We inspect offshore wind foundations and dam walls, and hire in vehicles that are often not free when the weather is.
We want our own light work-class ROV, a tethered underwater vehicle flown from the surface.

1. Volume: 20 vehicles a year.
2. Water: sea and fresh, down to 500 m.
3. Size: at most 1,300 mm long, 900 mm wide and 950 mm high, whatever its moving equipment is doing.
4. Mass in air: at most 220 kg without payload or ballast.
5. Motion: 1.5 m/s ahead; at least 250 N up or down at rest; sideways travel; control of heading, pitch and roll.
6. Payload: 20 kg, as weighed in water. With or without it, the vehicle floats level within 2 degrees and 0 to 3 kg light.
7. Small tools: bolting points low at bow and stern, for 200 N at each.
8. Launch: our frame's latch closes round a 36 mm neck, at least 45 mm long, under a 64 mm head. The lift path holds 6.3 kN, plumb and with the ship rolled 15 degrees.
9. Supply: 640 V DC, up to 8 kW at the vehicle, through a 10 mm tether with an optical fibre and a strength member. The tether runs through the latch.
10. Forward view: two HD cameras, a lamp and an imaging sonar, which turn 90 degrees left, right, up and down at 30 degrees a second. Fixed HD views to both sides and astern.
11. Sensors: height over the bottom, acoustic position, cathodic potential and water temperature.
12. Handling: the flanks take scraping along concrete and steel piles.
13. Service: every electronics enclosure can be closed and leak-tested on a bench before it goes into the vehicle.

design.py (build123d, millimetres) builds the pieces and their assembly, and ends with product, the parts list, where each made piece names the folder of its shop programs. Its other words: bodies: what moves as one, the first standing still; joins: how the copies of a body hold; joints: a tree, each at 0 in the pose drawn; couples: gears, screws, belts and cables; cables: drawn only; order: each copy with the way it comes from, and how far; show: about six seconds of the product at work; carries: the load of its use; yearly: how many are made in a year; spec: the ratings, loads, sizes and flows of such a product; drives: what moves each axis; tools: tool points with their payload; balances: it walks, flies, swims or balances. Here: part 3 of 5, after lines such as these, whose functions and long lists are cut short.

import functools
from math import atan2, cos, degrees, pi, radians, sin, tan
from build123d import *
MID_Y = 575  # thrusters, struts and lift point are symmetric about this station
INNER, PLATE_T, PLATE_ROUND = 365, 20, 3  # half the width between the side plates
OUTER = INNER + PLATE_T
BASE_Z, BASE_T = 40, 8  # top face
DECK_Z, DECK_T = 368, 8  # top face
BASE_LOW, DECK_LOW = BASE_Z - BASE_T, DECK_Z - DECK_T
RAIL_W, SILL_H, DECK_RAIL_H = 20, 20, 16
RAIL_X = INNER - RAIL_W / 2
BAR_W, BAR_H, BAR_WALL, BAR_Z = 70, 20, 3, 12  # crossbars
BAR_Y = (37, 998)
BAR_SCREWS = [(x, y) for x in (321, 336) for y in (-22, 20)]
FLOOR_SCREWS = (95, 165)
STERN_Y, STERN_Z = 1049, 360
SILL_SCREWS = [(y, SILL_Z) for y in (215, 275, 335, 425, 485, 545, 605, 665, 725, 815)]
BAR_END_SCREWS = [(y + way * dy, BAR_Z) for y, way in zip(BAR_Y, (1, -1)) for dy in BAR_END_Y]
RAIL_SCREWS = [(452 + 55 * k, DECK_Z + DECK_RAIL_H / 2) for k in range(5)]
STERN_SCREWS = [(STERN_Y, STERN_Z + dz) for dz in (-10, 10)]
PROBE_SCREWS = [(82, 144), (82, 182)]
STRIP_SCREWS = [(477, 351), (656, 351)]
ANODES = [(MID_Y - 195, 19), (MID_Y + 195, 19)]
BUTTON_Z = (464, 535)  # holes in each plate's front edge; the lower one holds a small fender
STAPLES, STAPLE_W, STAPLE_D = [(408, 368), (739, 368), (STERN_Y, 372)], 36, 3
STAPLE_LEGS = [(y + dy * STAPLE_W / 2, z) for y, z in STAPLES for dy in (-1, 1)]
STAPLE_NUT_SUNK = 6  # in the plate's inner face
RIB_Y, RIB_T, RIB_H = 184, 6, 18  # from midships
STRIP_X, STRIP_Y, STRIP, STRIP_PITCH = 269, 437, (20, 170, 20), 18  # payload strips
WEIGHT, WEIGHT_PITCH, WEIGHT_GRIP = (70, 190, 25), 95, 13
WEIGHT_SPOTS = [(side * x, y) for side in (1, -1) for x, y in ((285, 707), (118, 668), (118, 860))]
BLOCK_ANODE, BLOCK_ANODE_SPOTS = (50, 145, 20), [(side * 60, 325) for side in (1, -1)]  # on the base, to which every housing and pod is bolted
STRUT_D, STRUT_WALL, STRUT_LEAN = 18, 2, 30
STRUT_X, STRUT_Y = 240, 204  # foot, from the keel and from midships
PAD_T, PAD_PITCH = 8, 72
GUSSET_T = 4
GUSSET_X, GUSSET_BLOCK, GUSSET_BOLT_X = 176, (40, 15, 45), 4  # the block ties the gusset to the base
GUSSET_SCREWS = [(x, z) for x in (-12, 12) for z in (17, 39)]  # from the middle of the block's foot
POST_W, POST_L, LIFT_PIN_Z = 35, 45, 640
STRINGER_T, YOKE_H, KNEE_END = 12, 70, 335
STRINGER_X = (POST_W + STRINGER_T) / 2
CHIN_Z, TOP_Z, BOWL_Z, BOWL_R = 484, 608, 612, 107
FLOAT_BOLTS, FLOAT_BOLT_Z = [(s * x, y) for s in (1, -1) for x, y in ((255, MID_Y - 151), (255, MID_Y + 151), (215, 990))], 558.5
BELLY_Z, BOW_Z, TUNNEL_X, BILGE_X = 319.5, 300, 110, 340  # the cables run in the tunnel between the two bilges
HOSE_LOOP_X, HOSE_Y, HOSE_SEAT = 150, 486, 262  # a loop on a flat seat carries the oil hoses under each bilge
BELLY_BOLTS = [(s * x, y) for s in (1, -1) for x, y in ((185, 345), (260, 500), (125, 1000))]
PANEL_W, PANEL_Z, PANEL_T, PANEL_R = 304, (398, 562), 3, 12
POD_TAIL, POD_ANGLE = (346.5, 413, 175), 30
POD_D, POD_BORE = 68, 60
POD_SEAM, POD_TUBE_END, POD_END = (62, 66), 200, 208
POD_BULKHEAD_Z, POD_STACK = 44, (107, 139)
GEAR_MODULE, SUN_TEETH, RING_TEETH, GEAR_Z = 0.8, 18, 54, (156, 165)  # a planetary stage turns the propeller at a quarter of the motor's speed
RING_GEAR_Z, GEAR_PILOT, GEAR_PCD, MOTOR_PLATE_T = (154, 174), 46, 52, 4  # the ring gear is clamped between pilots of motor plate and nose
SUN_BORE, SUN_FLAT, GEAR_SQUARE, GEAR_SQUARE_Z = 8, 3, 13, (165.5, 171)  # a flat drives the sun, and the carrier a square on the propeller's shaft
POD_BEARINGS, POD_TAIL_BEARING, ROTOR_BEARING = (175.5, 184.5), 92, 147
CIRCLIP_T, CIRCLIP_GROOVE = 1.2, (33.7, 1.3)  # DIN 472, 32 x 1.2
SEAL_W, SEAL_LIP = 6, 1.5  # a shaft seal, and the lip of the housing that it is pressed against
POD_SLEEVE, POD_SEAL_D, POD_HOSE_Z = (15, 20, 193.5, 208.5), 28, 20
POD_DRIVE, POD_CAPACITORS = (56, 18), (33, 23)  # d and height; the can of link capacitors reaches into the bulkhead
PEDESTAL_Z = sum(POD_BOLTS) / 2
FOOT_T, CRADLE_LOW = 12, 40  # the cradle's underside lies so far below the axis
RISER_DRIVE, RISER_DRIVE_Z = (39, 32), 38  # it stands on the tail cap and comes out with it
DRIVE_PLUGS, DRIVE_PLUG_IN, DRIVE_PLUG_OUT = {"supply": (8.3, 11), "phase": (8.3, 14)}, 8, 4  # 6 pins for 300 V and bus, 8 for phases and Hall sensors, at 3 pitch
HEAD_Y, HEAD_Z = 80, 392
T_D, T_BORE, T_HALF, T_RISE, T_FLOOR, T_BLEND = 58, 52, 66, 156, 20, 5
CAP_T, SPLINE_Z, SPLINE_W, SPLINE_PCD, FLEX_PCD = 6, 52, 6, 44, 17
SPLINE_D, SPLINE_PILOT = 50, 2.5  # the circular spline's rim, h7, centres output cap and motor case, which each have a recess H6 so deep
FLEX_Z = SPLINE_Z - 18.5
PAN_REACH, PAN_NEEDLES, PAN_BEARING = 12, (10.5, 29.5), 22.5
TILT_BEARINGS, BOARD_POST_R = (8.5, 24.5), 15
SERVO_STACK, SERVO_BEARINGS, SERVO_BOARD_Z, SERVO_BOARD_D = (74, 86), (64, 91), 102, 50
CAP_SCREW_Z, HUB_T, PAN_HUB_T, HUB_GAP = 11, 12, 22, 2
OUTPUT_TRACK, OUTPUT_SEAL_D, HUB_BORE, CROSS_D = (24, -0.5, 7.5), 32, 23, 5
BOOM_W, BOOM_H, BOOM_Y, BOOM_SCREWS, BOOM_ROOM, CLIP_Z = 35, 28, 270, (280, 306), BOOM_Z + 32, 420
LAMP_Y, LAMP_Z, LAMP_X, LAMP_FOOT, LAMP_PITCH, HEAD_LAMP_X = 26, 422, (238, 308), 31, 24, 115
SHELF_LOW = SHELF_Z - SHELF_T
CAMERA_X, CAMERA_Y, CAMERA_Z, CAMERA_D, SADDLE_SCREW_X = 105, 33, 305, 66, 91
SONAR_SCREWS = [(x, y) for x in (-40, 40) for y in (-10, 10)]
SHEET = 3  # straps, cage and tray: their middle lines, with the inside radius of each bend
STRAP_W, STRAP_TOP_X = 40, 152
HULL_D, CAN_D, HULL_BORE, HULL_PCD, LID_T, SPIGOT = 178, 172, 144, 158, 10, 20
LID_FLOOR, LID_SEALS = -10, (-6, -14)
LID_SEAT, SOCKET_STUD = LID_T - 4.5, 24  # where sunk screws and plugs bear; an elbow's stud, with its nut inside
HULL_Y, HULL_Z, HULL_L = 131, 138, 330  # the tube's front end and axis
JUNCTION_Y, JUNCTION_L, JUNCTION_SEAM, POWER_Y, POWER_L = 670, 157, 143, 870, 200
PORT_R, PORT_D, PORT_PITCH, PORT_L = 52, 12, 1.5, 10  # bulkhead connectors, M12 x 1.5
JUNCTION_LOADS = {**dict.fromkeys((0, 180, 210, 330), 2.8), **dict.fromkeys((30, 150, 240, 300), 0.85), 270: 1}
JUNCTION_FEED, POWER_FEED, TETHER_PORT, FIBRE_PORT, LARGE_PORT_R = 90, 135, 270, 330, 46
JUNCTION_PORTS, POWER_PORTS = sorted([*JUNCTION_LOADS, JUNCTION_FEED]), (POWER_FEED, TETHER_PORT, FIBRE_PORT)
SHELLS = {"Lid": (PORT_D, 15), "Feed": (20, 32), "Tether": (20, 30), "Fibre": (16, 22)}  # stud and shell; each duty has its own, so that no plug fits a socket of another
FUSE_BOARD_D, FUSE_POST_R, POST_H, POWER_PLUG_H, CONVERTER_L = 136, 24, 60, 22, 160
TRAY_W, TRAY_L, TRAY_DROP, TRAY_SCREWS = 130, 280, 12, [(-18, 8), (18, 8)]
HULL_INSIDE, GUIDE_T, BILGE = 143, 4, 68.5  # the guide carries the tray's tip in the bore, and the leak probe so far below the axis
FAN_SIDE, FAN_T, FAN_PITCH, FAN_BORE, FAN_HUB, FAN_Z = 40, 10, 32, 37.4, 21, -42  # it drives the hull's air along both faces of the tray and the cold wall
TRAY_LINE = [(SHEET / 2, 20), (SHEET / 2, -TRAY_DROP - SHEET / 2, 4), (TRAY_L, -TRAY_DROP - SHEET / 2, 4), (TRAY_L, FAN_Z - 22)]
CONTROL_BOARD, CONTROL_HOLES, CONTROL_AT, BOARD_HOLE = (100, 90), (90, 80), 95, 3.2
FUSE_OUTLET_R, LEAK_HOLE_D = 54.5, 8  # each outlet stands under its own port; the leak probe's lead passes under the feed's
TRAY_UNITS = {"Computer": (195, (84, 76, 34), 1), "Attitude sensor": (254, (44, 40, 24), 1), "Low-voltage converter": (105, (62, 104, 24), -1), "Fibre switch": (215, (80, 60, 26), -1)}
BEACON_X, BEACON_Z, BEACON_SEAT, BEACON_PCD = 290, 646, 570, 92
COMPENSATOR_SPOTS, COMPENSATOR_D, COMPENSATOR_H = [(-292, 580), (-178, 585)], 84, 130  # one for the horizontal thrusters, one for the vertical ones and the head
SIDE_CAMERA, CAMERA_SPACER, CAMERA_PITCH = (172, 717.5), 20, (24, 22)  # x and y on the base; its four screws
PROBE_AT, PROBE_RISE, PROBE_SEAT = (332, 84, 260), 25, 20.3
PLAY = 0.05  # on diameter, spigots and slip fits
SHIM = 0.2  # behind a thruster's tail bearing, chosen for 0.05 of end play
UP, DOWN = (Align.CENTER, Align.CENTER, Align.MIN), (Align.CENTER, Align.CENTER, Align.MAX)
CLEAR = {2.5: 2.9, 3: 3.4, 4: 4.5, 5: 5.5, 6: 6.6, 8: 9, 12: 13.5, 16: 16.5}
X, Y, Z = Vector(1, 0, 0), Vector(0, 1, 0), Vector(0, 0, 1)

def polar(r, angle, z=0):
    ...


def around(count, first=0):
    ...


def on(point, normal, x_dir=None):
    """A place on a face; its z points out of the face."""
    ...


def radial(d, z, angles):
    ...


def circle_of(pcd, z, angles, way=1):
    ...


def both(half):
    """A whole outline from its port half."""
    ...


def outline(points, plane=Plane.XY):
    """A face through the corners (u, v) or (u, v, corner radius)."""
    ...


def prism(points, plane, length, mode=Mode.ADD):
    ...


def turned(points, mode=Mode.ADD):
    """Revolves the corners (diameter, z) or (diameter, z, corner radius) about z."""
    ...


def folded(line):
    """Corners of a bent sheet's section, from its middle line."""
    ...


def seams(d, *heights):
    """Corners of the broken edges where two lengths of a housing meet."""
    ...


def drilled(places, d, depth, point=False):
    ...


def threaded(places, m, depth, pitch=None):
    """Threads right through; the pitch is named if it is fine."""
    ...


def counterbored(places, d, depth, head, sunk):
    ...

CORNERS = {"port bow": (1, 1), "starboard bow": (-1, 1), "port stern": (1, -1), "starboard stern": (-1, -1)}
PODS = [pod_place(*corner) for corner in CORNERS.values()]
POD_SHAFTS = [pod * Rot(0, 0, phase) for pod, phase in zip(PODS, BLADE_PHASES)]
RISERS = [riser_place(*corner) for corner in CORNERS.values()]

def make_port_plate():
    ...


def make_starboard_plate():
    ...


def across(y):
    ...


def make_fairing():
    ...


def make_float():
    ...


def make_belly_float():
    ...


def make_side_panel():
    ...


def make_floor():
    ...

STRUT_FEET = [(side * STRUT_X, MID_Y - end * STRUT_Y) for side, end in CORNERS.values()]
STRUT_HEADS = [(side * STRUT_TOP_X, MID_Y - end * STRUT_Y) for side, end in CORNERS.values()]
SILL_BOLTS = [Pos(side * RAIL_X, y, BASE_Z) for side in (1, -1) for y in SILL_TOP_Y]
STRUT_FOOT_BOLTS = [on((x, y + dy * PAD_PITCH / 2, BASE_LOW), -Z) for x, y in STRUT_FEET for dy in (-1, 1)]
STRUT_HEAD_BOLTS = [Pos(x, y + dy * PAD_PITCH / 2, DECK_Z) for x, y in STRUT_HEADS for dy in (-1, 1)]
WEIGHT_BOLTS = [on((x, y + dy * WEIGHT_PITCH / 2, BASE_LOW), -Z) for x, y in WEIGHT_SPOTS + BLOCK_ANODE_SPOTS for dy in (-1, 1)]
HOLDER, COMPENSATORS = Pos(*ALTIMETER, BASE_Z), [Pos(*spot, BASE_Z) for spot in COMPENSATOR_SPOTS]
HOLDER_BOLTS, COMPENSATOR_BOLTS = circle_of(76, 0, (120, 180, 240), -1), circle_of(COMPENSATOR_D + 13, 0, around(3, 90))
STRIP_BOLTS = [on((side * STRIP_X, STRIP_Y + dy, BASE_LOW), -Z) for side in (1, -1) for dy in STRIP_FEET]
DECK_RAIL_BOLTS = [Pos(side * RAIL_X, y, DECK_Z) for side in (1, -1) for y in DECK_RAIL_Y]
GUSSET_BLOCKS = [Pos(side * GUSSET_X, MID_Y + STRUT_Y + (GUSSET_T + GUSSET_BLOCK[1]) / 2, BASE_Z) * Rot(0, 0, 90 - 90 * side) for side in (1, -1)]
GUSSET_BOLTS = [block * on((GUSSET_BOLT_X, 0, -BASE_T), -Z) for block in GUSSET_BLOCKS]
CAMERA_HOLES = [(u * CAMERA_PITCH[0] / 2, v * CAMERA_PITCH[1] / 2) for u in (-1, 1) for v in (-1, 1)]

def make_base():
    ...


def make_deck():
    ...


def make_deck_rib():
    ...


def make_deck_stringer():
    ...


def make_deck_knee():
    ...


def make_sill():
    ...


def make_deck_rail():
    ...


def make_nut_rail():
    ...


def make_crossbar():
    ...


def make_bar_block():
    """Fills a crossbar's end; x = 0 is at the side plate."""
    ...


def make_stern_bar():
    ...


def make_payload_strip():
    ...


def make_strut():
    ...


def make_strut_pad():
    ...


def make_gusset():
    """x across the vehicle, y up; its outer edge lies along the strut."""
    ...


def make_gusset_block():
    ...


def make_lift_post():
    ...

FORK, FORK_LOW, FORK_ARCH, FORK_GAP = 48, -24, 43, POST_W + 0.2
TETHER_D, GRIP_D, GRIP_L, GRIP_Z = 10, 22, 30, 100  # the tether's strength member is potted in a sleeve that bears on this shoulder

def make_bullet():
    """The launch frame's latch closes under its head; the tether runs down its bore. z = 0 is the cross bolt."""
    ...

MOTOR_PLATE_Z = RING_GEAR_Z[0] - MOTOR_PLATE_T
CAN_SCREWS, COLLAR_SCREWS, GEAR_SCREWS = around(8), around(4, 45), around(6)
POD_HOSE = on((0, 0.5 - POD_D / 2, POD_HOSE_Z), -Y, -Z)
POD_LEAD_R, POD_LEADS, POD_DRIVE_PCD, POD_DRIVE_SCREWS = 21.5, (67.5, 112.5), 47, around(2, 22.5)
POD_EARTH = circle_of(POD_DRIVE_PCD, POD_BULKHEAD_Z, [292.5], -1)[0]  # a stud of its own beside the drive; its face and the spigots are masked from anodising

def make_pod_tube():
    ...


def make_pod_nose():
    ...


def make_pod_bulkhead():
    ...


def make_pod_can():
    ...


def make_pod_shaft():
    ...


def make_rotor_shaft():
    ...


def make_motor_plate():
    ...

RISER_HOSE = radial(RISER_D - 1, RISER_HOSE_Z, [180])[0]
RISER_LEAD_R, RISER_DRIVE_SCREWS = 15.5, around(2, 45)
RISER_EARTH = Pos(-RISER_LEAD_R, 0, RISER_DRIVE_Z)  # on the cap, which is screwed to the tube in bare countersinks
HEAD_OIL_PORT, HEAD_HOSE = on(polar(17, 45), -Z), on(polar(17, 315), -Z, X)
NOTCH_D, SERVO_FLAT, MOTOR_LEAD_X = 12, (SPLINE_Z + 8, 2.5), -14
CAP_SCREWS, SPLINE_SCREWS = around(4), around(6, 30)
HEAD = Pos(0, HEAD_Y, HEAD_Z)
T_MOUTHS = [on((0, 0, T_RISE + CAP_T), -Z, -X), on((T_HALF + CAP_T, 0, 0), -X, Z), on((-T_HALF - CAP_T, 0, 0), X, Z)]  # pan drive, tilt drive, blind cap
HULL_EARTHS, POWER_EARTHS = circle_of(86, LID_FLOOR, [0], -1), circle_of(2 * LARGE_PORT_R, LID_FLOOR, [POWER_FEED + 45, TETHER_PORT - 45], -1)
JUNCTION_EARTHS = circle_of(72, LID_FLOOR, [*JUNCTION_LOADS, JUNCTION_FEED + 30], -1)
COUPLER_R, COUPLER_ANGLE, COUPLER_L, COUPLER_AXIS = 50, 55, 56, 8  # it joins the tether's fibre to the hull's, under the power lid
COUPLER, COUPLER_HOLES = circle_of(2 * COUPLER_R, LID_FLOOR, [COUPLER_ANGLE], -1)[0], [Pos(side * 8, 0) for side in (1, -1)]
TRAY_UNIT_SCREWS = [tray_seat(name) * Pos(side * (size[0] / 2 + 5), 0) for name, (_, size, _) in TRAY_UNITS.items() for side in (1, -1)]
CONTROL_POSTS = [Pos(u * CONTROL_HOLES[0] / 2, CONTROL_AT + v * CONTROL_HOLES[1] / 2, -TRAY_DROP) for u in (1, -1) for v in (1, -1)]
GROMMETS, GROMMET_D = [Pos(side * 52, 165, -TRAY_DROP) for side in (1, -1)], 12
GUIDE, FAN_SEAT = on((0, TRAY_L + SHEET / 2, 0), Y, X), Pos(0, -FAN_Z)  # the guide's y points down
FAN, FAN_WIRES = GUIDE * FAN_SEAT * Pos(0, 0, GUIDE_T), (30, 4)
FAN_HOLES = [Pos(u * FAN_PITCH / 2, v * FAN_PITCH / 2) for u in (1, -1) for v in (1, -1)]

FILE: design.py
def make_tray():
    with BuildPart() as tray:
        prism(folded(TRAY_LINE), Plane.YZ.offset(-TRAY_W / 2), TRAY_W)
        for side in (1, -1):  # its neck clears the connectors, and the fan's flange the tube
            for corner in (((28, -1), (28, 26), (TRAY_W / 2, 46), (TRAY_W / 2, -1)), ((24, TRAY_L + 2), (24, TRAY_L - 10), (TRAY_W / 2, TRAY_L - 20), (TRAY_W / 2, TRAY_L + 2))):
                prism([(side * x, y) for x, y in corner], Plane.XY.offset(-70), 100, Mode.SUBTRACT)
        drilled([GUIDE * FAN_SEAT], FAN_BORE, SHEET)
        drilled([on((x, 0, z), -Y) for x, z in TRAY_SCREWS], CLEAR[5], SHEET)
        threaded(TRAY_UNIT_SCREWS + CONTROL_POSTS + [GUIDE * FAN_SEAT * hole for hole in FAN_HOLES], 3, SHEET)
        drilled(GROMMETS, GROMMET_D, SHEET)
        drilled([on((0, 0, 1), -Y)], 8, SHEET)  # the depth sensor's lead
    return tray.part


def make_tray_guide():
    d = HULL_INSIDE - 0.6
    with BuildPart() as guide:
        turned([(0, 0), (d - 1, 0), (d, 0.5), (d, GUIDE_T - 1.5), (d - 3, GUIDE_T), (0, GUIDE_T)])
        prism(both([(58, 6, 6), (48, -36, 20), (18, -58, 20)]), Plane.XY, GUIDE_T, Mode.SUBTRACT)  # the air returns over the tray
        prism(both([(6, BILGE), (6, BILGE + 1.8)]), Plane.XY.offset(-18), 18)  # tongue for the leak probe
        face = FAN_SEAT * Pos(0, 0, GUIDE_T)
        drilled([face], FAN_BORE, GUIDE_T)
        drilled([face * hole for hole in FAN_HOLES], CLEAR[3], GUIDE_T)
        drilled([face * Pos(*FAN_WIRES)], 8, GUIDE_T)
    return guide.part


# ================================================================ Sensor mounts
BEACON_POST = [(62, BEACON_SEAT - BEACON_Z), (70, BEACON_SEAT - BEACON_Z), (72, BEACON_SEAT - BEACON_Z + 1), (72, -7), (108, -7), (108, 0), (82.4, 0), (82.4, -3), (62, -3)]
ALTIMETER_HOLDER = [(36, 0), (90, 0), (90, 8), (88, 9), (62, 9), (62, 119), (60, 120), (45.4, 120), (44.2, 119), (44.2, 4), (36, 4)]
HOLDER_MOUTH, HOLDER_CHEEKS = 16, 51  # it is cut open so far from its axis; above its cheeks only the back stands
HOLDER_SCREW = radial(62, 38, [180])[0]
PROBE = on(PROBE_AT, (0, cos(radians(PROBE_RISE)), sin(radians(PROBE_RISE))), X)
THERMOMETER = on((RAIL_X - 1, 72, 60), Y, X)
BRACKET_SCREWS = [PROBE * on((-16, 0, 0), -X), THERMOMETER * on((0, 14, 13), Y)]


def make_beacon_post():
    with BuildPart() as post:
        turned(BEACON_POST)
        threaded(circle_of(BEACON_PCD, 0, around(4)), 6, 8)
    return post.part


def make_beacon_ring():
    with BuildPart() as ring:
        turned([(76.6, 0), (104, 0), (104, SHEET), (76.6, SHEET)])
        drilled(circle_of(BEACON_PCD, SHEET, around(4)), CLEAR[6], SHEET)
    return ring.part


def make_altimeter_holder():
    with BuildPart() as holder:
        turned(ALTIMETER_HOLDER)
        prism([(HOLDER_MOUTH, -1), (50, -1), (50, 121), (0, 121), (0, HOLDER_CHEEKS), (HOLDER_MOUTH, HOLDER_CHEEKS)], across(50), 100, Mode.SUBTRACT)
        threaded(HOLDER_BOLTS, 6, 9)
        threaded([HOLDER_SCREW], 5, 11)
    return holder.part


def make_probe_bracket():
    with BuildPart() as bracket:
        prism([(INNER, 45), (INNER, 300, 4), (338, 300, 4), (315, 272, 6), (315, 246, 6), (343, 220, 10), (343, 45, 3)], across(97), 25)
        drilled([PROBE * Pos(0, 0, 30)], PROBE_SEAT, 60)
        drilled([THERMOMETER * Pos(0, 0, 25)], 16.3, 25)
        threaded([on((INNER, y, z), X) for y, z in PROBE_SCREWS], 8, 23)
        drilled([on((INNER, 90, 289), X)], 10, 6)
        drilled([on((INNER, 82, 252), X)], 3, 5, point=True)
        threaded([spot * Pos(0, 0, 1) for spot in BRACKET_SCREWS], 5, 9)
    return bracket.part


# ================================================================ Boards
def make_servo_board():
    with BuildPart() as board:
        Cylinder(SERVO_BOARD_D / 2, 1.6, align=UP)
        drilled(circle_of(T_BORE, 1.6, around(2)), NOTCH_D, 2)
        drilled(circle_of(2 * BOARD_POST_R, 1.6, [90, 270]), BOARD_HOLE, 2)
    return board.part


def make_control_board():
    with BuildPart() as board:
        Box(*CONTROL_BOARD, 1.6, align=UP)
        with GridLocations(*CONTROL_HOLES, 2, 2):
            Hole(BOARD_HOLE / 2)
    return board.part


def make_fuse_board():
    with BuildPart() as board:
        Cylinder(FUSE_BOARD_D / 2, 1.6, align=UP)
        drilled(circle_of(2 * FUSE_POST_R, 1.6, around(4, 45)), BOARD_HOLE, 2)
        drilled(circle_of(2 * PORT_R, 1.6, [JUNCTION_FEED]), LEAK_HOLE_D, 2)
    return board.part


# ================================================================ Standard parts
CAP_HEAD = {3: (5.5, 2.5), 4: (7, 3), 5: (8.5, 4), 6: (10, 5), 8: (13, 6), 12: (18, 10)}  # head, key
HEX_HEAD = {16: (24, 10)}  # ISO 4017: across flats, height
NUT = {3: (5.5, 2.4, 4), 4: (7, 3.2, 5), 6: (10, 5.2, 7), 8: (13, 6.8, 9.2), 16: (24, 14.8, 19.6)}  # across flats, height, height with the nylon collar
BEARINGS = {"6000": (10, 26, 8), "6001": (12, 28, 8), "7002": (15, 32, 9), "608": (8, 22, 7), "6900": (10, 22, 6), "6805": (25, 37, 7), "HK3012": (25, 37, 12), "686": (6, 13, 5)}
PANEL_NUTS = {12: (15, 2.8), 16: (19, 2.8), 20: (24, 3)}  # across flats, height
WASHER = (6.4, 12, 1.6)  # ISO 7089, M6


def hexagon(flats, z, height, mode=Mode.ADD):
    prism([tuple(polar(flats / 2 / cos(pi / 6), a))[:2] for a in around(6)], Plane.XY.offset(z), height, mode)


def round_part(points):
    with BuildPart() as part:
        turned(points)
    return part.part


def make_ring(bore, d, height):
    return round_part([(bore, 0), (d, 0), (d, height), (bore, height)])


@functools.cache
def make_cap_screw(m, length):
    head, key = CAP_HEAD[m]
    with BuildPart() as screw:
        turned([(0, -length), (0.8 * m, -length), (m, 0.1 * m - length), (m, 0), (head, 0), (head, 0.9 * m), (head - 0.2 * m, m), (0, m)])
        hexagon(key, 0.45 * m, m, Mode.SUBTRACT)
    return screw.part


@functools.cache
def make_flat_screw(m, length):
    with BuildPart() as screw:
        turned([(0, -length), (0.8 * m, -length), (m, 0.1 * m - length), (m, -0.62 * m), (2.24 * m, 0), (0, 0)])
        hexagon(0.63 * m, -0.44 * m, m, Mode.SUBTRACT)
    return screw.part


def make_hex_bolt(m, length):
    flats, height = HEX_HEAD[m]
    with BuildPart() as bolt:
        turned([(0, -length), (0.8 * m, -length), (m, 0.1 * m - length), (m, 0), (0, 0)])
        hexagon(flats, 0, height)
    return bolt.part


def make_shoulder_screw(length):
    with BuildPart() as screw:
        turned([(0, -length - 8), (3.2, -length - 8), (4, -length - 7.6), (4, -length - 1), (3, -length - 1), (3, -length), (CROSS_D - 0.02, -length), (CROSS_D - 0.02, 0), (9, 0), (9, 3.6), (8.2, 4), (0, 4)])
        hexagon(2.5, 1.5, 4, Mode.SUBTRACT)
    return screw.part


def make_set_screw(m, length):
    with BuildPart() as screw:
        turned([(0, -length), (0.76 * m, -length), (m, 0.12 * m - length), (m, 0), (0, 0)])
        hexagon(m / 2, -0.45 * m, m, Mode.SUBTRACT)
    return screw.part


def make_tapping_screw(d, length):
    with BuildPart() as screw:
        turned([(0, -length), (0.2 * d, -length), (d, 0.8 * d - length), (d, 0), (1.89 * d, 0), (1.89 * d, 0.48 * d), (1.28 * d, 0.83 * d), (0, 0.83 * d)])
        hexagon(0.7 * d, 0.38 * d, d, Mode.SUBTRACT)
    return screw.part


def make_nut(m):
    flats, height, collar = NUT[m]
    with BuildPart() as nut:
        hexagon(flats, 0, height)
        Cylinder(0.46 * flats, collar, align=UP)
        Hole(m / 2)
    return nut.part


def make_thin_nut(m, flats, height):
    with BuildPart() as nut:
        hexagon(flats, 0, height)
        Hole(m / 2)
    return nut.part


def make_circlip():
    """Sprung into its groove."""
    outer, width, lug, eye, gap = CIRCLIP_GROOVE[0] / 2, 3.2, 5.4, 2.5, 6.6
    eyes = [polar(outer - lug + eye, 270 + side * 25) for side in (1, -1)]
    with BuildPart() as clip:
        with BuildSketch():
            Circle(outer)
            with Locations((0, -0.2 * width)):
                Circle(outer - 0.8 * width, mode=Mode.SUBTRACT)
            with Locations(*eyes):
                Circle(eye + 0.2)
                Circle(eye / 2, mode=Mode.SUBTRACT)
            Rectangle(gap, 2 * outer, align=(Align.CENTER, Align.MAX), mode=Mode.SUBTRACT)
        extrude(amount=CIRCLIP_T)
    return clip.part


def make_pin(d, length):
    return round_part([(0, 0), (0.8 * d, 0), (d, 0.1 * d), (d, length - 0.1 * d), (0.8 * d, length), (0, length)])


def make_stud(m, length):
    return round_part([(0, 0), (m, 0), (m, 0.6 - length), (m - 1.2, -length), (0, -length)])


def make_standoff(length):
    with BuildPart() as standoff:
        hexagon(5.5, 0, length)
        Cylinder(1.5, 6, align=DOWN)
        drilled([Pos(0, 0, length)], 3, 6)
    return standoff.part


def make_o_ring(bore, cord):
    with BuildPart() as ring:
        Torus((bore + cord) / 2, cord / 2)
    return ring.part


def make_inner_ring(size):
    bore, d, width = BEARINGS[size]
    return make_ring(bore, bore + 0.32 * (d - bore), width)


def make_outer_ring(size):
    """With its balls and shields."""
    bore, d, width = BEARINGS[size]
    inside, rim = bore + 0.32 * (d - bore) + 0.1, d - 0.3 * (d - bore)
    return round_part([(inside, 0.3), (rim, 0.3), (rim, 0), (d, 0), (d, width), (rim, width), (rim, width - 0.3), (inside, width - 0.3)])

def make_shaft_seal(d, outside):
    """Its back lies on z = 0."""
    return round_part([(d + 2, 0), (outside - 0.8, 0), (outside, 0.7), (outside, SEAL_W - 0.4), (outside - 0.5, SEAL_W), (outside - 2.4, SEAL_W), (outside - 2.4, 1.5), (d + 3.8, 1.5), (d + 4, SEAL_W - 0.4),
                       (d + 2.4, SEAL_W - 0.4), (d, SEAL_W - 1.6), (d + 2, 1.5)])


def make_seal_sleeve(bore, d, start, end):
    """A cone of 20 degrees leads it through the lips."""
    return round_part([(bore, start), (d, start), (d, end - 2.5), (d - 1.8, end), (bore, end)])


HOSE_D, BARB = 4, on((13, 0, 5.5), X)


def make_hose_elbow():
    """A banjo that swivels on its hollow screw; a cap nut clamps the hose, which leaves along x."""
    with BuildPart() as banjo:
        turned([(0, -4), (5, -4), (5, 0), (8, 0), (8, 10), (0, 10)])
        hexagon(7, 10, 2.5)
        with Locations(BARB):
            Cylinder(3.2, BARB.position.X, align=DOWN)
        drilled([on((0, 0, -4), -Z)], 2.5, 11)
        drilled([BARB], 2, BARB.position.X)
    return banjo.part


# ================================================================ Bought units
def make_stator(d, bore, stack, turns):
    low, high = stack
    with BuildPart() as stator:
        turned([(bore, low), (bore + 2.6, low), (bore + 2.6, low - turns, 1), (d - 3.6, low - turns, 1), (d - 3.6, low), (d - PLAY, low), (d - PLAY, high), (d - 3.6, high), (d - 3.6, high + turns, 1),
                (bore + 2.6, high + turns, 1), (bore + 2.6, high), (bore, high)])
        with Locations((0, 0, low)):
            with PolarLocations(bore / 2, 12, 15):
                Box(2, 1.2, high - low, align=UP, mode=Mode.SUBTRACT)  # slot mouths
    return stator.part


def make_rotor(d, bore, stack):
    low, high = stack[0] - 2, stack[1] + 2
    with BuildPart() as rotor:
        turned([(bore, low), (d, low), (d, high), (bore, high)])
        with Locations((0, 0, low)):
            with PolarLocations(d / 2, 10, 18):
                Box(4, 0.6, high - low, align=UP, mode=Mode.SUBTRACT)  # between the magnets
    return rotor.part


def make_circular_spline():
    with BuildPart() as ring:
        turned([(35.6, 0), (49, 0), (SPLINE_D - 0.015, 0.5), (SPLINE_D - 0.015, SPLINE_W - 0.5), (49, SPLINE_W), (35.6, SPLINE_W)])
        drilled(circle_of(SPLINE_PCD, SPLINE_W, SPLINE_SCREWS), 3.5, SPLINE_W)
    return ring.part


def make_flexspline():
    low = FLEX_Z - SPLINE_Z
    with BuildPart() as cup:
        turned([(11, low), (23, low), (23, low + 0.2), (31.9, low + 0.2), (34.9, low + 1.7), (34.9, -0.4), (35.3, 0), (35.3, SPLINE_W), (34, SPLINE_W), (34, low + 1.9), (31.5, low + 0.65), (23, low + 0.65), (23, low + 3), (11, low + 3)])
        drilled(circle_of(FLEX_PCD, low + 3, around(6)), 3.5, 3)
    return cup.part


def make_wave_generator():
    with BuildPart() as plug:
        turned([(6, 0), (33.8, 0), (33.8, 5.7), (31, 5.7), (31, 4), (27, 4), (27, 5.7), (14.6, 5.7), (14.6, 10), (6, 10)])
        drilled(radial(14.6, 8, [0]), 3, 6)
    return plug.part


def make_grommet():
    return round_part([(8, -SHEET - 2, 0.4), (16, -SHEET - 2, 0.8), (16, -SHEET, 0.8), (GROMMET_D, -SHEET), (GROMMET_D, 0), (16, 0, 0.8), (16, 2, 0.8), (8, 2, 0.4)])


def make_fan_frame():
    """It blows toward -z."""
    with BuildPart() as frame:
        with BuildSketch():
            RectangleRounded(FAN_SIDE, FAN_SIDE, 3.4)
            Circle(FAN_BORE / 2, mode=Mode.SUBTRACT)
            with Locations(*FAN_HOLES):
                Circle(1.75, mode=Mode.SUBTRACT)
        extrude(amount=FAN_T)
        Cylinder(FAN_HUB / 2, 2, align=UP)
        with PolarLocations(14.5, 3):
            Box(10, 3.8, 2, align=UP)
    return frame.part


def make_fan_rotor():
    with BuildPart() as rotor:
        turned([(0, 2.4), (FAN_HUB, 2.4), (FAN_HUB, FAN_T - 0.5, 0.8), (0, FAN_T - 0.5)])
        for angle in around(7):
            prism([(-3.5, 3), (-2.3, 3), (3.5, 8.5), (2.3, 8.5)], Plane(polar(9, angle), x_dir=polar(1, angle + 90), z_dir=polar(1, angle)), 8.7)
    return rotor.part


SUN_D, RING_PITCH_D = GEAR_MODULE * SUN_TEETH, GEAR_MODULE * RING_TEETH


def make_ring_gear():
    (low, high), d = RING_GEAR_Z, POD_BORE - 0.4
    with BuildPart() as ring:
        turned([(GEAR_PILOT, low), (d, low), (d, high), (GEAR_PILOT, high), (GEAR_PILOT, GEAR_Z[1]), (RING_PITCH_D + 0.2, GEAR_Z[1]), (RING_PITCH_D + 0.2, GEAR_Z[0]), (GEAR_PILOT, GEAR_Z[0])])
        drilled(circle_of(GEAR_PCD, high, GEAR_SCREWS), CLEAR[3], high - low)
    return ring.part


def make_planet_carrier():
    """With its three planets on their pins."""
    low, high = GEAR_SQUARE_Z
    with BuildPart() as carrier:
        with BuildSketch(Plane.XY.offset(low)):
            Circle(RING_PITCH_D / 2 - 1)
            Rectangle(GEAR_SQUARE, GEAR_SQUARE, mode=Mode.SUBTRACT)
        extrude(amount=high - low)
        with Locations(*circle_of((SUN_D + RING_PITCH_D) / 2, GEAR_Z[0], around(3))):
            Cylinder((RING_PITCH_D - SUN_D) / 4 - 0.1, GEAR_Z[1] - GEAR_Z[0], align=UP)
            Cylinder(3, low - GEAR_Z[0], align=UP)
    return carrier.part


def make_sun_gear():
    with BuildPart() as sun:
        with BuildSketch(Plane.XY.offset(GEAR_Z[0])):
            Circle(SUN_D / 2 - 0.1)
            Circle(SUN_BORE / 2, mode=Mode.SUBTRACT)
            with Locations((SUN_FLAT + PLAY / 2, 0)):
                Rectangle(2, SUN_BORE, align=(Align.MIN, Align.CENTER))
        extrude(amount=GEAR_Z[1] - GEAR_Z[0])
    return sun.part


POD_DRIVE_TOP, RISER_DRIVE_TOP = POD_BULKHEAD_Z - POD_DRIVE[1], RISER_DRIVE_Z + RISER_DRIVE[1]
POD_SOCKETS = {"supply": on((0, -12, POD_DRIVE_TOP), -Z, Y), "phase": on((0, 4, POD_DRIVE_TOP), -Z, Y)}
RISER_SOCKETS = {"supply": on((0, 0, RISER_DRIVE_Z), -Z, X), "phase": on((0, 0, RISER_DRIVE_TOP), Z, X)}


def plug_outline(duty, play=0):
    """A rib on one side keys it."""
    width, length = (size / 2 + play for size in DRIVE_PLUGS[duty])
    return [(-width, -length), (width, -length), (width, -1.5 - play), (width + 1.4, -1.5 - play), (width + 1.4, 1.5 + play), (width, 1.5 + play), (width, length), (-width, length)]


def drive_module(d, low, high, notches, sockets):
    """Potted in its case; leads, earth stud and oil pass it in the notches."""
    with BuildSketch(Plane.XY.offset(low)) as plan:
        Circle(d / 2)
        for x, y, _ in notches:
            SlotCenterPoint((2 * x, 2 * y), (x, y), 8, mode=Mode.SUBTRACT)
    extrude(plan.sketch, high - low)
    for duty, socket in sockets.items():
        prism(plug_outline(duty, PLAY), Plane(socket), -DRIVE_PLUG_IN, Mode.SUBTRACT)


def make_pod_driver():
    with BuildPart() as drive:
        drive_module(POD_DRIVE[0], POD_DRIVE_TOP, POD_BULKHEAD_Z, [POD_EARTH.position, *[polar(POD_LEAD_R, a) for a in POD_LEADS]], POD_SOCKETS)
        with Locations((0, 0, POD_BULKHEAD_Z)):
            Cylinder(POD_CAPACITORS[0] / 2, POD_CAPACITORS[1], align=UP)
        drilled(circle_of(POD_DRIVE_PCD, POD_DRIVE_TOP, POD_DRIVE_SCREWS, -1), CLEAR[3], POD_DRIVE[1])
    return drive.part


def make_riser_driver():
    with BuildPart() as drive:
        drive_module(RISER_DRIVE[0], RISER_DRIVE_Z, RISER_DRIVE_TOP, [(-10.5, 0, 0)], RISER_SOCKETS)
        drilled(circle_of(2 * RISER_LEAD_R, RISER_DRIVE_TOP, RISER_DRIVE_SCREWS), CLEAR[3], RISER_DRIVE[1])
    return drive.part


def make_drive_plug(duty):
    with BuildPart() as plug:
        prism(plug_outline(duty), Plane.XY.offset(-DRIVE_PLUG_IN), DRIVE_PLUG_IN + DRIVE_PLUG_OUT)
    return plug.part


ELBOW_FOOT, NOSE_L, SLEEVE_L = 4.5, 9, 7
THRUSTER_NOSE_L, PLUG_L, LOCK_NUT = 7, 11, (17, 3)


def elbow_nose(duty, length=NOSE_L):
    """The end of an elbow's nose, which points along x."""
    half = SHELLS[duty][1] / 2 + 2
    return on((half + 3.5 + length, 0, ELBOW_FOOT + half), X)


def elbow(duty, stud, length):
    (m, nose), front = SHELLS[duty], elbow_nose(duty, 0).position.X
    half = nose / 2 + 2
    turned([(0, -stud), (m, -stud), (m, ELBOW_FOOT), (0, ELBOW_FOOT)])
    prism([(-half, -half, 1), (front, -half, 1), (front, half, 1), (-half, half, 1)], Plane.XY.offset(ELBOW_FOOT), 2 * half)
    add(elbow_nose(duty, 0) * Solid.make_cylinder(nose / 2, length))


def make_elbow_socket():
    """It is screwed in until it points the right way, and locked there by its sealing nut."""
    with BuildPart() as socket:
        elbow("Lid", PORT_L, THRUSTER_NOSE_L)
    return socket.part


def make_elbow_plug():
    """Keyed, with a fluted locking sleeve; the lead leaves along x."""
    with BuildPart() as plug:
        turned([(0, 0), (17, 0), (17, PLUG_L - 1), (15, PLUG_L), (0, PLUG_L)])
        drilled(circle_of(18, PLUG_L, around(6, 30)), 3, PLUG_L)
        with Locations(on((0, 0, PLUG_L / 2), X)):
            Cylinder(4.2, 11, align=UP)
    return plug.part


def make_lid_socket(duty):
    with BuildPart() as socket:
        elbow(duty, SOCKET_STUD, NOSE_L)
        Cylinder(SHELLS[duty][1] / 2 + 1.5, ELBOW_FOOT, align=UP)
    return socket.part


def make_lid_plug(duty):
    """Keyed, and as long as its shell is wide; its locking sleeve screws onto the socket's nose."""
    nose = SHELLS[duty][1]
    return round_part([(0, 0), (nose, 0), (nose, -SLEEVE_L), (nose + 3, -SLEEVE_L), (nose + 3, 0.4 * nose), (0.5 * nose + 4, nose), (0, nose)])


def make_straight_connector(stud, length, shell=18, m=PORT_D, flats=19):
    with BuildPart() as connector:
        turned([(0, -stud), (m, -stud), (m, 0), (shell - 3, 0), (shell - 3, 7), (shell, 7), (shell, 0.65 * length), (shell - 4, 0.65 * length), (shell - 8, length), (0, length)])
        hexagon(flats, 0, 5)
    return connector.part


def make_port_plug():
    with BuildPart() as plug:
        turned([(0, -12), (PORT_D, -12), (PORT_D, 0), (17, 0), (17, 2.5), (16, 3), (0, 3)])
        hexagon(6, -4, 7, Mode.SUBTRACT)
    return plug.part


def make_relief_valve():
    """Its spring-loaded cone, between inlet and outlets, opens to pressure from inside."""
    with BuildPart() as valve:
        turned([(0, -12), (PORT_D, -12), (PORT_D, 0), (17, 0), (17, 3), (13, 3), (13, 10), (12, 11), (0, 11)])
        hexagon(14, 3, 4)
        drilled([on((0, 0, -12), -Z)], 5, 14)
        drilled(radial(13, 8.5, around(4)), 2, 3)
    return valve.part


def make_depth_sensor():
    with BuildPart() as sensor:
        turned([(0, -11), (PORT_D, -11), (PORT_D, 0), (18, 0), (18, 22), (4, 22), (4, 18), (0, 18)])
        hexagon(19, 6, 8)
    return sensor.part


def lamp_body():
    """It shines along -z; its foot is toward -y."""
    turned([(0, 14), (36, 14), (41, 6), (44, 6), (45, 0), (50, 0, 1), (50, 22, 4), (38, 33, 6), (38, 116, 3), (0, 116)])
    prism([(-9, -LAMP_FOOT), (9, -LAMP_FOOT), (9, -15), (-9, -15)], Plane.XY.offset(HEAD_Y - LAMP_Y - 18), 36)
    drilled([on((0, -LAMP_FOOT, HEAD_Y - LAMP_Y + z * LAMP_PITCH / 2), -Y) for z in (-1, 1)], 5, 10)


def make_lamp():
    with BuildPart() as lamp:
        lamp_body()
        turned([(0, 116), (19, 116), (19, 122), (15, 122), (15, 130), (18, 130), (18, 142), (10, 148), (0, 148)])
    return lamp.part


def make_head_lamp():
    with BuildPart() as lamp:
        lamp_body()
        with Locations(on((0, 0, 104), -Y)):
            Cylinder(6, 30, align=UP)
    return lamp.part


def make_lamp_lens():
    return round_part([(0, 14), (30, 14), (30, 12), (20, 10), (0, 10)])


def make_head_camera():
    """It looks along -z; its saddle is toward +y."""
    with BuildPart() as camera:
        turned([(0, 12), (50, 12), (50, 7), (54, 7), (54, 3), (58, 3), (58, 0), (CAMERA_D, 0, 1), *seams(CAMERA_D, 14, 93.5), (CAMERA_D, 107, 3), (16, 107), (16, 116), (10, 120), (0, 120)])
        drilled([on((0, CAMERA_D / 2, HEAD_Y - CAMERA_Y + z), Y) for z in (-12, 12)], 4, 6)
    return camera.part


def make_camera_window():
    return round_part([(0, 12), (49.8, 12), (49.8, 8), (32, 8), (26, 6.5), (0, 6.5)])


def make_small_camera():
    """It looks along +x; its mounting face is z = 0."""
    with BuildPart() as camera:
        Box(50, 32, 32, align=UP)
        with Locations(on((0, 0, 16), X)):
            Cylinder(15, 36, align=UP)
            Cylinder(6, 38, align=DOWN)
        drilled([on((36, 0, 16), X)], 24, 2)
        drilled([on((x, y, 0), -Z) for x, y in CAMERA_HOLES], 4, 12)
    return camera.part


SONAR_FACE = on((0, 9, 303), -Y, X)
SONAR_PORTS = [(38, 142, CAMERA_Z), (-38, 142, CAMERA_Z), (38, 142, 334)]  # auxiliary ports for the cameras and the lamp


def make_sonar():
    top = SHELF_LOW - SHEET
    with BuildPart() as sonar:
        for y, width, low, high, r in ((9, 108, 288, 318, 11), (42, 122, 286, 322, 9)):  # receiver
            with BuildSketch(across(y)):
                with Locations((0, (low + high) / 2)):
                    RectangleRounded(width, high - low, r)
        loft()
        loft([outline(both([(half, 300), (half - lean, z, 9)]), across(y)) for y, half, lean, z in ((24, 52, 12, 341), (42, 60, 6, top - 1))])
        prism(both([(61, 286, 9), (61, top, 9)]), across(130), 88)
        prism([(-34, 30), (-34, 21), (0, 8, 60), (34, 21), (34, 30)], Plane.XY.offset(319), 17)  # transmitter
        prism([(-35, 23), (-35, 7), (35, 7), (35, 23), (33.4, 23), (33.4, 21.4), (0, 8.6, 60), (-33.4, 21.4), (-33.4, 23)], Plane.XY.offset(332), 0.8, Mode.SUBTRACT)  # its cover's seam
        with Locations(on((0, 130, 318), Y)):
            Cylinder(8, 22, align=UP)
        with Locations(*[on(port, Y) for port in SONAR_PORTS]):
            Cylinder(6, 14, align=DOWN)
        drilled([Pos(x, HEAD_Y + y, top) for x, y in SONAR_SCREWS], 4, 7)
    return sonar.part


def make_sonar_bezel():
    with BuildPart() as bezel:
        with BuildSketch():
            RectangleRounded(101, 24, 9)
            RectangleRounded(94, 10, 3, mode=Mode.SUBTRACT)
        extrude(amount=1.5)
    return bezel.part


def make_beacon():
    with BuildPart() as beacon:
        with BuildSketch(Plane.XZ):
            with BuildLine():
                Polyline((0, 39), (0, -74), (8, -74), (8, -56), (30, -56), (30, -3), (41, -3), (41, 0), (38, 0), (38, 29))
                TangentArc((0, 39), (38, 29), tangent=(1, 0))
            make_face()
        revolve(axis=Axis.Z)
    return beacon.part


def make_altimeter():
    return round_part([(0, 0), (44, 0), *seams(44, 20, 25, 30), (44, 47), (40, 47), (40, 122), (44, 122), *seams(44, 141), (44, 150), (40, 150), *seams(40, 157, 164.5), (40, 170, 1), (12, 170), (12, 174), (0, 174)])


def make_probe():
    return round_part([(0, -22), (14, -22), (14, -26), (20, -26), (20, 88), (17, 88), (17, 96), (9, 96), (9, 102), (0, 102)])


def make_cable_clip():
    with BuildPart() as clip:
        Box(25, 12, 8, align=UP)
        drilled([on((side * 7, 6, 2.8), Y) for side in (1, -1)], 6, 12)
        drilled([Pos(0, 0, 8)], CLEAR[4], 8)
    return clip.part


def make_cable_loop():
    """Cables run through it along y."""
    with BuildPart() as loop:
        prism(both([(15, 0), (15, 24, 6)]), across(4), 8)
        prism(both([(13, 2), (13, 22, 4)]), across(4), 8, Mode.SUBTRACT)
    return loop.part


def make_anode():
    return round_part([(CLEAR[6], 0), (34, 0), (34, 5, 1), (13.5, 5), (CLEAR[6], 1.55)])


def make_block(width, length, height):
    """A cast trim weight or anode; it lies on the base at z = 0."""
    with BuildPart() as block:
        with BuildSketch():
            RectangleRounded(width, length, 6)
        extrude(amount=height)
        counterbored([Pos(0, dy * WEIGHT_PITCH / 2, height) for dy in (-1, 1)], CLEAR[8], height, 15, height - WEIGHT_GRIP)
    return block.part


OIL_OUTLETS, LEVEL_LEAD = circle_of(50, COMPENSATOR_H + 10, around(5, 54)), radial(COMPENSATOR_D + 30, 40, [270])[0]


def make_compensator():
    """A spring and the sea, which enters from below, press its rolling diaphragm on the oil; a sensor reads the piston's height. The filling and relief valve stands between the outlets."""
    with BuildPart() as compensator:
        turned([(0, 55), (COMPENSATOR_D - 10, 55), (COMPENSATOR_D - 10, 0), (COMPENSATOR_D + 25, 0), (COMPENSATOR_D + 25, 9), (COMPENSATOR_D, 9), (COMPENSATOR_D, COMPENSATOR_H, 2), (16, COMPENSATOR_H),
                (16, COMPENSATOR_H + 14, 2), (0, COMPENSATOR_H + 14)])
        with Locations(*OIL_OUTLETS):
            Cylinder(3.2, 10, align=DOWN)
        with Locations(LEVEL_LEAD):
            Cylinder(7, 17, align=DOWN)
        drilled([Pos(0, 0, 9) * spot for spot in COMPENSATOR_BOLTS], CLEAR[6], 9)
    return compensator.part


def make_tray_unit(name, sockets=()):
    width, length, height = TRAY_UNITS[name][1]
    with BuildPart() as unit:
        Box(width, length, height, align=UP)
        chamfer(unit.edges().group_by(Axis.Z)[-1], 2)
        Box(width + 18, 20, 2.5, align=UP)
        drilled([Pos(side * (width / 2 + 5), 0, 2.5) for side in (1, -1)], CLEAR[3], 2.5)
        for x, y in sockets:
            with Locations((x, y, height)):
                Box(10, 5, 4, align=DOWN, mode=Mode.SUBTRACT)
    return unit.part


def make_fibre_coupler():
    """With both plugs in it; the fibre runs along y."""
    with BuildPart() as coupler:
        Box(22, 8, 2, align=UP)
        drilled([hole * Pos(0, 0, 2) for hole in COUPLER_HOLES], CLEAR[3], 2)
        Box(8, 30, COUPLER_AXIS + 4, align=UP)
        with Locations((0, 0, COUPLER_AXIS)):
            Box(4.5, 42, 4.5)
            Cylinder(1.5, COUPLER_L, rotation=(90, 0, 0))
    return coupler.part


def make_power_converter():
    """Its heat spreader lies on the lid at z = 0, with a bay for each connector."""
    with BuildPart() as converter:
        Cylinder(38, 30, align=UP)
        drilled(circle_of(2 * LARGE_PORT_R, 30, [-angle for angle in POWER_PORTS]), 32, 30)
        with BuildSketch(Plane.XY.offset(30)):
            RectangleRounded(100, 100, 20)
        extrude(amount=CONVERTER_L - 30)
        counterbored(circle_of(2 * FUSE_POST_R, CONVERTER_L, around(3, 270)), CLEAR[5], CONVERTER_L, 10, CONVERTER_L - 28)
    return converter.part


# ================================================================ Places
HERE, FLIP = Pos(0, 0, 0), Rot(180, 0, 0)
SIDES = (1, -1)


def up(z):
    return Pos(0, 0, z)


def copies(piece, frames, *spots):
    """The piece at each of the spots in each of the frames."""
    return [frame * spot * piece for frame in frames for spot in spots or [HERE]]


def outside(spots, sides=SIDES, x=OUTER):
    return [on((side * x, y, z), X * side, Y * side) for side in sides for y, z in spots]


RIGHT_HANDED, LEFT_HANDED = (0, 3), (1, 2)
SOCKETS = [pod * on((0, 0, 0), -Z, X * side) for pod, (side, _) in zip(PODS, CORNERS.values())]
SOCKETS += [riser * on((0, 0, 0), -Z, polar(1, 62 * side if end > 0 else 180)) for riser, (side, end) in zip(RISERS, CORNERS.values())]
PLUGS = [socket * on(elbow_nose("Lid", THRUSTER_NOSE_L).position, X, -Y * side) for socket, (side, _) in zip(SOCKETS, 2 * list(CORNERS.values()))]
PEDESTALS = [pod * on((0, BASE_Z - POD_TAIL[2], PEDESTAL_Z), Y, -X) for pod in PODS]
FEET = [stand * (up(FOOT_T) * Rot(0, 180, 0) if side * end > 0 else HERE) for stand, (side, end) in zip(PEDESTALS, CORNERS.values())]
STRUTS = [Pos(x, y, BASE_Z + PAD_T) * Rot(0, 0, 180 * (x < 0)) * Rot(0, -STRUT_LEAN, 0) for x, y in STRUT_FEET]
GUSSETS = [on((0, MID_Y + STRUT_Y + side * GUSSET_T / 2, 0), -Y * side, X * side) for side in SIDES]
SMALL_CAMERAS = [on((side * SIDE_CAMERA[0], SIDE_CAMERA[1], BASE_Z + CAMERA_SPACER), Z, X * side) for side in SIDES] + [on((0, STERN_Y + CAMERA_PITCH[0] / 2, STERN_Z - 20), -Z, Y)]
BUTTONS = [on((side * (INNER + PLATE_T / 2), 0, BUTTON_Z[0]), -Y) for side in SIDES]
BARS = [Pos(0, BAR_Y[0], BAR_Z - 0.2), Pos(0, BAR_Y[1], BAR_Z - 0.2) * Rot(0, 0, 180)]
BAR_SEATS = [bar * Pos(side * x, y, BAR_H / 2) for bar in BARS for side in SIDES for x, y in BAR_SCREWS]
STRAPS = [Pos(0, HEAD_Y), Pos(0, HEAD_Y) * Rot(0, 0, 180)]
LAMPS = [on((side * x, LAMP_Y, LAMP_Z), Y, -X) for side in SIDES for x in LAMP_X]
HEAD_LAMP = on((HEAD_LAMP_X, LAMP_Y, HEAD_Z), Y, -X)
HEAD_CAMERAS = [on((side * CAMERA_X, CAMERA_Y, CAMERA_Z), Y, -X) for side in SIDES]
SADDLES = [Pos(side * CAMERA_X, HEAD_Y, CAMERA_Z) * Rot(0, 0, 90 - 90 * side) for side in SIDES]
SHELF = Pos(0, HEAD_Y, SHELF_LOW)
PAN, TILT, BLIND = (HEAD * mouth for mouth in T_MOUTHS)
SERVOS = [PAN * up(PAN_REACH), TILT]
OUTPUTS = [SERVOS[0], TILT * Rot(0, 0, -90)]
HUBS, CROSS_SEATS = [PAN * up(-HUB_GAP - PAN_HUB_T / 2), OUTPUTS[1] * up(-HUB_GAP - HUB_T / 2)], radial(BOOM_W, 0, around(2))
HOSE_ELBOWS = [pod * POD_HOSE for pod in PODS] + [riser * RISER_HOSE * Rot(0, 0, 90 * side * end) for riser, (side, end) in zip(RISERS, CORNERS.values())] + [BLIND * HEAD_HOSE]
HULL = on((0, HULL_Y, HULL_Z), Y, -X)
JUNCTION, POWER = Pos(0, JUNCTION_Y, BASE_Z + LID_T), Pos(0, POWER_Y, BASE_Z + LID_T)
LIDS = [tube * FLIP for tube in (HULL, JUNCTION, POWER)] + [HULL * up(HULL_L), JUNCTION * up(JUNCTION_L), POWER * up(POWER_L)]
HULL_LID, JUNCTION_LID, POWER_LID = LIDS[3:]
TRAY = Pos(0, HULL_Y + HULL_L + LID_FLOOR, HULL_Z) * Rot(0, 0, 180)
LEAK_PROBES = [TRAY * GUIDE * on((0, BILGE, -12), -Y), *[floor * on((-PORT_R, 0, LID_FLOOR), -Z, X) for floor in LIDS[1:3]]]  # each at its housing's lowest point
FUSE_BOARD = JUNCTION_LID * up(LID_FLOOR - POST_H - 1.6)
THRUSTER_STUDS = [pod * POD_EARTH for pod in PODS] + [riser * RISER_EARTH for riser in RISERS]
EARTH_STUDS = [(k, LIDS[k] * stud) for k, studs in enumerate((HULL_EARTHS, JUNCTION_EARTHS, POWER_EARTHS), 3) for stud in studs]
BEACON = Pos(BEACON_X, MID_Y, BEACON_Z) * Rot(0, 0, 45)
SENSOR_SCREWS = [*BRACKET_SCREWS, HOLDER * HOLDER_SCREW * up(-3)]
STAPLE_LINE = [(-STAPLE_W / 2, 0, 1 - PLATE_T), (-STAPLE_W / 2, 0, 4.5), (-STAPLE_W / 2, 17, 4.5), (STAPLE_W / 2, 17, 4.5), (STAPLE_W / 2, 0, 4.5), (STAPLE_W / 2, 0, 1 - PLATE_T)]
STAPLE_BEND = 4.5
CABLE_LOOPS = [on((side * x, y, BELLY_Z), -Z, wide) for side in SIDES for x, y, wide in ((90, 470, X), (165, 408, Y), (200, 764, Y))] + [on((22, 899, BELLY_Z), -Z, X), on((0, sum(BOOM_SCREWS) / 2, BOW_Z), -Z, X)]
CABLE_LOOPS += [on((side * HOSE_LOOP_X, HOSE_Y, HOSE_SEAT), -Z, Y) for side in SIDES]
HOSE_Z = HOSE_SEAT - 18


def lid_port(lid_place, angle, r=PORT_R, turn=0):
    return lid_place * circle_of(2 * r, LID_T, [angle])[0] * Rot(0, 0, turn)


LID_PORTS = {"Lid": [lid_port(JUNCTION_LID, a) for a in JUNCTION_LOADS], "Feed": [lid_port(JUNCTION_LID, JUNCTION_FEED, LARGE_PORT_R, 45), lid_port(POWER_LID, POWER_FEED, LARGE_PORT_R, 90)],
             "Tether": [lid_port(POWER_LID, TETHER_PORT, LARGE_PORT_R)], "Fibre": [lid_port(POWER_LID, FIBRE_PORT, LARGE_PORT_R, -15)]}


def make_staple():
    with BuildPart() as staple:
        with BuildLine() as path:
            FilletPolyline(*STAPLE_LINE, radius=STAPLE_BEND)
        with BuildSketch(Plane(path.line @ 0, z_dir=path.line % 0)):
            Circle(STAPLE_D / 2)
        sweep()
    return staple.part


if __name__ == "__main__":
    assembly = Compound(children=[
        HERE * make_base(),  # Base-1
        Plane.YZ.offset(INNER).location * make_port_plate(),  # Port plate-1
        Plane.YZ.offset(-INNER).location * make_starboard_plate(),  # Starboard plate-1
        *copies(make_sill(), [Pos(side * RAIL_X, 0) for side in SIDES]),  # Sill
        HERE * make_floor(),  # Floor-1
        *copies(make_crossbar(), BARS),  # Crossbar
        *copies(make_bar_block(), BARS, Pos(INNER, 0, 0.2), Pos(-INNER, 0, 0.2) * Rot(0, 180, 0)),  # Bar block
        Pos(0, STERN_Y, STERN_Z) * make_stern_bar(),  # Stern bar-1
        *copies(make_payload_strip(), [Pos(side * STRIP_X, STRIP_Y, BASE_Z) for side in SIDES]),  # Payload strip
        *copies(make_strut(), STRUTS),  # Strut
        *copies(make_strut_pad(), [Pos(*spot, z) for pair in zip(STRUT_FEET, STRUT_HEADS) for spot, z in zip(pair, (BASE_Z, DECK_LOW - PAD_T))]),  # Strut pad
        *copies(make_gusset(), GUSSETS),  # Gusset
        *copies(make_gusset_block(), GUSSET_BLOCKS),  # Gusset block
        HERE * make_deck(),  # Deck-1
        *copies(make_deck_rib(), [on((0, MID_Y + end * RIB_Y + RIB_T / 2, DECK_Z + RIB_H / 2), -Y, X) for end in (-1, 1)]),  # Deck rib
        *copies(make_deck_stringer(), [on((side * STRINGER_X - STRINGER_T / 2, MID_Y, DECK_Z), X, Y) for side in SIDES]),  # Deck stringer
        *copies(make_deck_knee(), [on((0, MID_Y + side * STRINGER_T / 2, DECK_Z), -Y * side, X * side) for side in SIDES]),  # Deck knee
        *copies(make_deck_rail(), [Pos(side * RAIL_X, 0) for side in SIDES]),  # Deck rail
        *copies(make_nut_rail(), [Pos(side * RAIL_X, 0) for side in SIDES]),  # Nut rail
        Pos(0, MID_Y, DECK_Z) * make_lift_post(),  # Lift post-1
        Pos(0, MID_Y, LIFT_PIN_Z) * make_bullet(),  # Bullet-1
        Pos(0, MID_Y, LIFT_PIN_Z + GRIP_Z - GRIP_L) * make_ring(TETHER_D, GRIP_D - 0.2, GRIP_L),  # Tether grip-1
        *copies(make_staple(), outside(STAPLES)),  # Staple
        *copies(make_nut(3), outside(STAPLE_LEGS, x=INNER + STAPLE_NUT_SUNK), FLIP),  # Staple nut
        *copies(make_anode(), outside(ANODES)),  # Anode
        *copies(make_block(*BLOCK_ANODE), [Pos(*spot, BASE_LOW) * FLIP for spot in BLOCK_ANODE_SPOTS]),  # Block anode
        *copies(make_block(*WEIGHT), [Pos(*spot, BASE_LOW) * FLIP for spot in WEIGHT_SPOTS]),  # Trim weight
        *copies(make_cap_screw(8, 20), WEIGHT_BOLTS, up(WEIGHT_GRIP)),  # Weight screw
        *copies(make_ring(3.2, 10, 3), BUTTONS),  # Fender
        *copies(make_tapping_screw(2.9, 9.5), BUTTONS, up(3)),  # Fender screw
        HERE * make_fairing(),  # Fairing-1
        HERE * make_float(),  # Float-1
        HERE * make_belly_float(),  # Belly float-1
        *copies(make_side_panel(), outside([(MID_Y, sum(PANEL_Z) / 2)], x=INNER - PANEL_T)),  # Side panel
        *copies(make_ring(6, 16, 25), STRAPS, Pos(STRAP_TOP_X, 0, CHIN_Z)),  # Potted insert
        *copies(make_cable_loop(), CABLE_LOOPS),  # Cable loop

        *copies(make_flat_screw(8, 35), outside(SILL_SCREWS + BAR_END_SCREWS + RAIL_SCREWS + STERN_SCREWS)),  # Plate screw
        *copies(make_flat_screw(5, 30), outside(STRIP_SCREWS)),  # Small plate screw
        *copies(make_flat_screw(6, 40), outside(ANODES), up(5)),  # Anode screw
        *copies(make_cap_screw(8, 25), SILL_BOLTS),  # Sill screw
        *copies(make_tapping_screw(4, 30), [on((side * RAIL_X, y, BASE_LOW - SILL_H), -Z) for side in SIDES for y in FLOOR_SCREWS]),  # Floor screw
        *copies(make_ring(*WASHER), BAR_SEATS),  # Bar washer
        *copies(make_cap_screw(6, 16), BAR_SEATS, up(WASHER[2])),  # Bar screw

        *copies(make_cap_screw(6, 16), STRIP_BOLTS),  # Strip screw
        *copies(make_cap_screw(8, 16), STRUT_FOOT_BOLTS + STRUT_HEAD_BOLTS),  # Strut screw
        *copies(make_cap_screw(4, 12), [on((side * GUSSET_X + x, MID_Y + STRUT_Y - GUSSET_T / 2, BASE_Z + z), -Y) for side in SIDES for x, z in GUSSET_SCREWS]),  # Gusset screw
        *copies(make_cap_screw(8, 20), GUSSET_BOLTS),  # Block screw
        *copies(make_cap_screw(6, 35), DECK_RAIL_BOLTS, up(DECK_RAIL_H)),  # Rail screw
        on((FORK / 2, MID_Y, LIFT_PIN_Z), X) * make_hex_bolt(16, 70),  # Lift bolt-1
        on((-FORK / 2, MID_Y, LIFT_PIN_Z), -X) * make_nut(16),  # Lift nut-1
        *copies(make_ring(8.4, 30, 1.5), [Pos(x, y, FLOAT_BOLT_Z) for x, y in FLOAT_BOLTS] + [Pos(x, y, BELLY_Z) * FLIP for x, y in BELLY_BOLTS]),  # Float washer
        *copies(make_cap_screw(8, 200), [Pos(x, y, FLOAT_BOLT_Z) for x, y in FLOAT_BOLTS], up(1.5)),  # Float screw
        *copies(make_cap_screw(8, 50), [Pos(x, y, BELLY_Z) * FLIP for x, y in BELLY_BOLTS], up(1.5)),  # Belly screw

        *copies(make_pod_tube(), PODS),  # Pod tube
        *copies(make_pod_nose(), PODS),  # Pod nose
        *copies(make_pod_bulkhead(), PODS),  # Pod bulkhead
        *copies(make_pod_can(), PODS),  # Pod can
        *copies(make_pod_shaft(), POD_SHAFTS),  # Pod shaft
        *copies(make_rotor_shaft(), PODS),  # Rotor shaft
        *copies(make_motor_plate(), PODS),  # Motor plate
        *copies(make_ring_gear(), PODS),  # Ring gear
        *copies(make_planet_carrier(), POD_SHAFTS),  # Planet carrier
        *copies(make_sun_gear(), PODS),  # Sun gear
        *copies(make_cap_screw(3, 30), PODS, *circle_of(GEAR_PCD, MOTOR_PLATE_Z, GEAR_SCREWS, -1)),  # Gear screw
        *copies(make_stator(POD_BORE, 39.2, POD_STACK, 6), PODS),  # Pod stator
        *copies(make_rotor(38, 20, POD_STACK), PODS),  # Pod rotor
        *copies(make_outer_ring("7002"), PODS, *map(up, POD_BEARINGS)),  # Pod bearing outer ring
        *copies(make_inner_ring("7002"), PODS, *map(up, POD_BEARINGS)),  # Pod bearing inner ring
        *copies(make_circlip(), PODS, up(POD_BEARINGS[0] - CIRCLIP_T - PLAY)),  # Pod circlip
        *copies(make_outer_ring("6900"), PODS, up(ROTOR_BEARING)),  # Rotor bearing outer ring
        *copies(make_inner_ring("6900"), PODS, up(ROTOR_BEARING)),  # Rotor bearing inner ring
        *copies(make_outer_ring("6001"), PODS, up(POD_TAIL_BEARING)),  # Pod tail bearing outer ring
        *copies(make_inner_ring("6001"), PODS, up(POD_TAIL_BEARING)),  # Pod tail bearing inner ring
        *copies(make_ring(23, 27.8, SHIM), PODS, up(POD_TAIL_BEARING - SHIM)),  # Pod shim
        *copies(make_shaft_seal(POD_SLEEVE[1], POD_SEAL_D), [pod * up(POD_END - SEAL_LIP - SEAL_W) for pod in PODS], HERE, FLIP),  # Pod seal
        *copies(make_seal_sleeve(*POD_SLEEVE), PODS),  # Pod sleeve
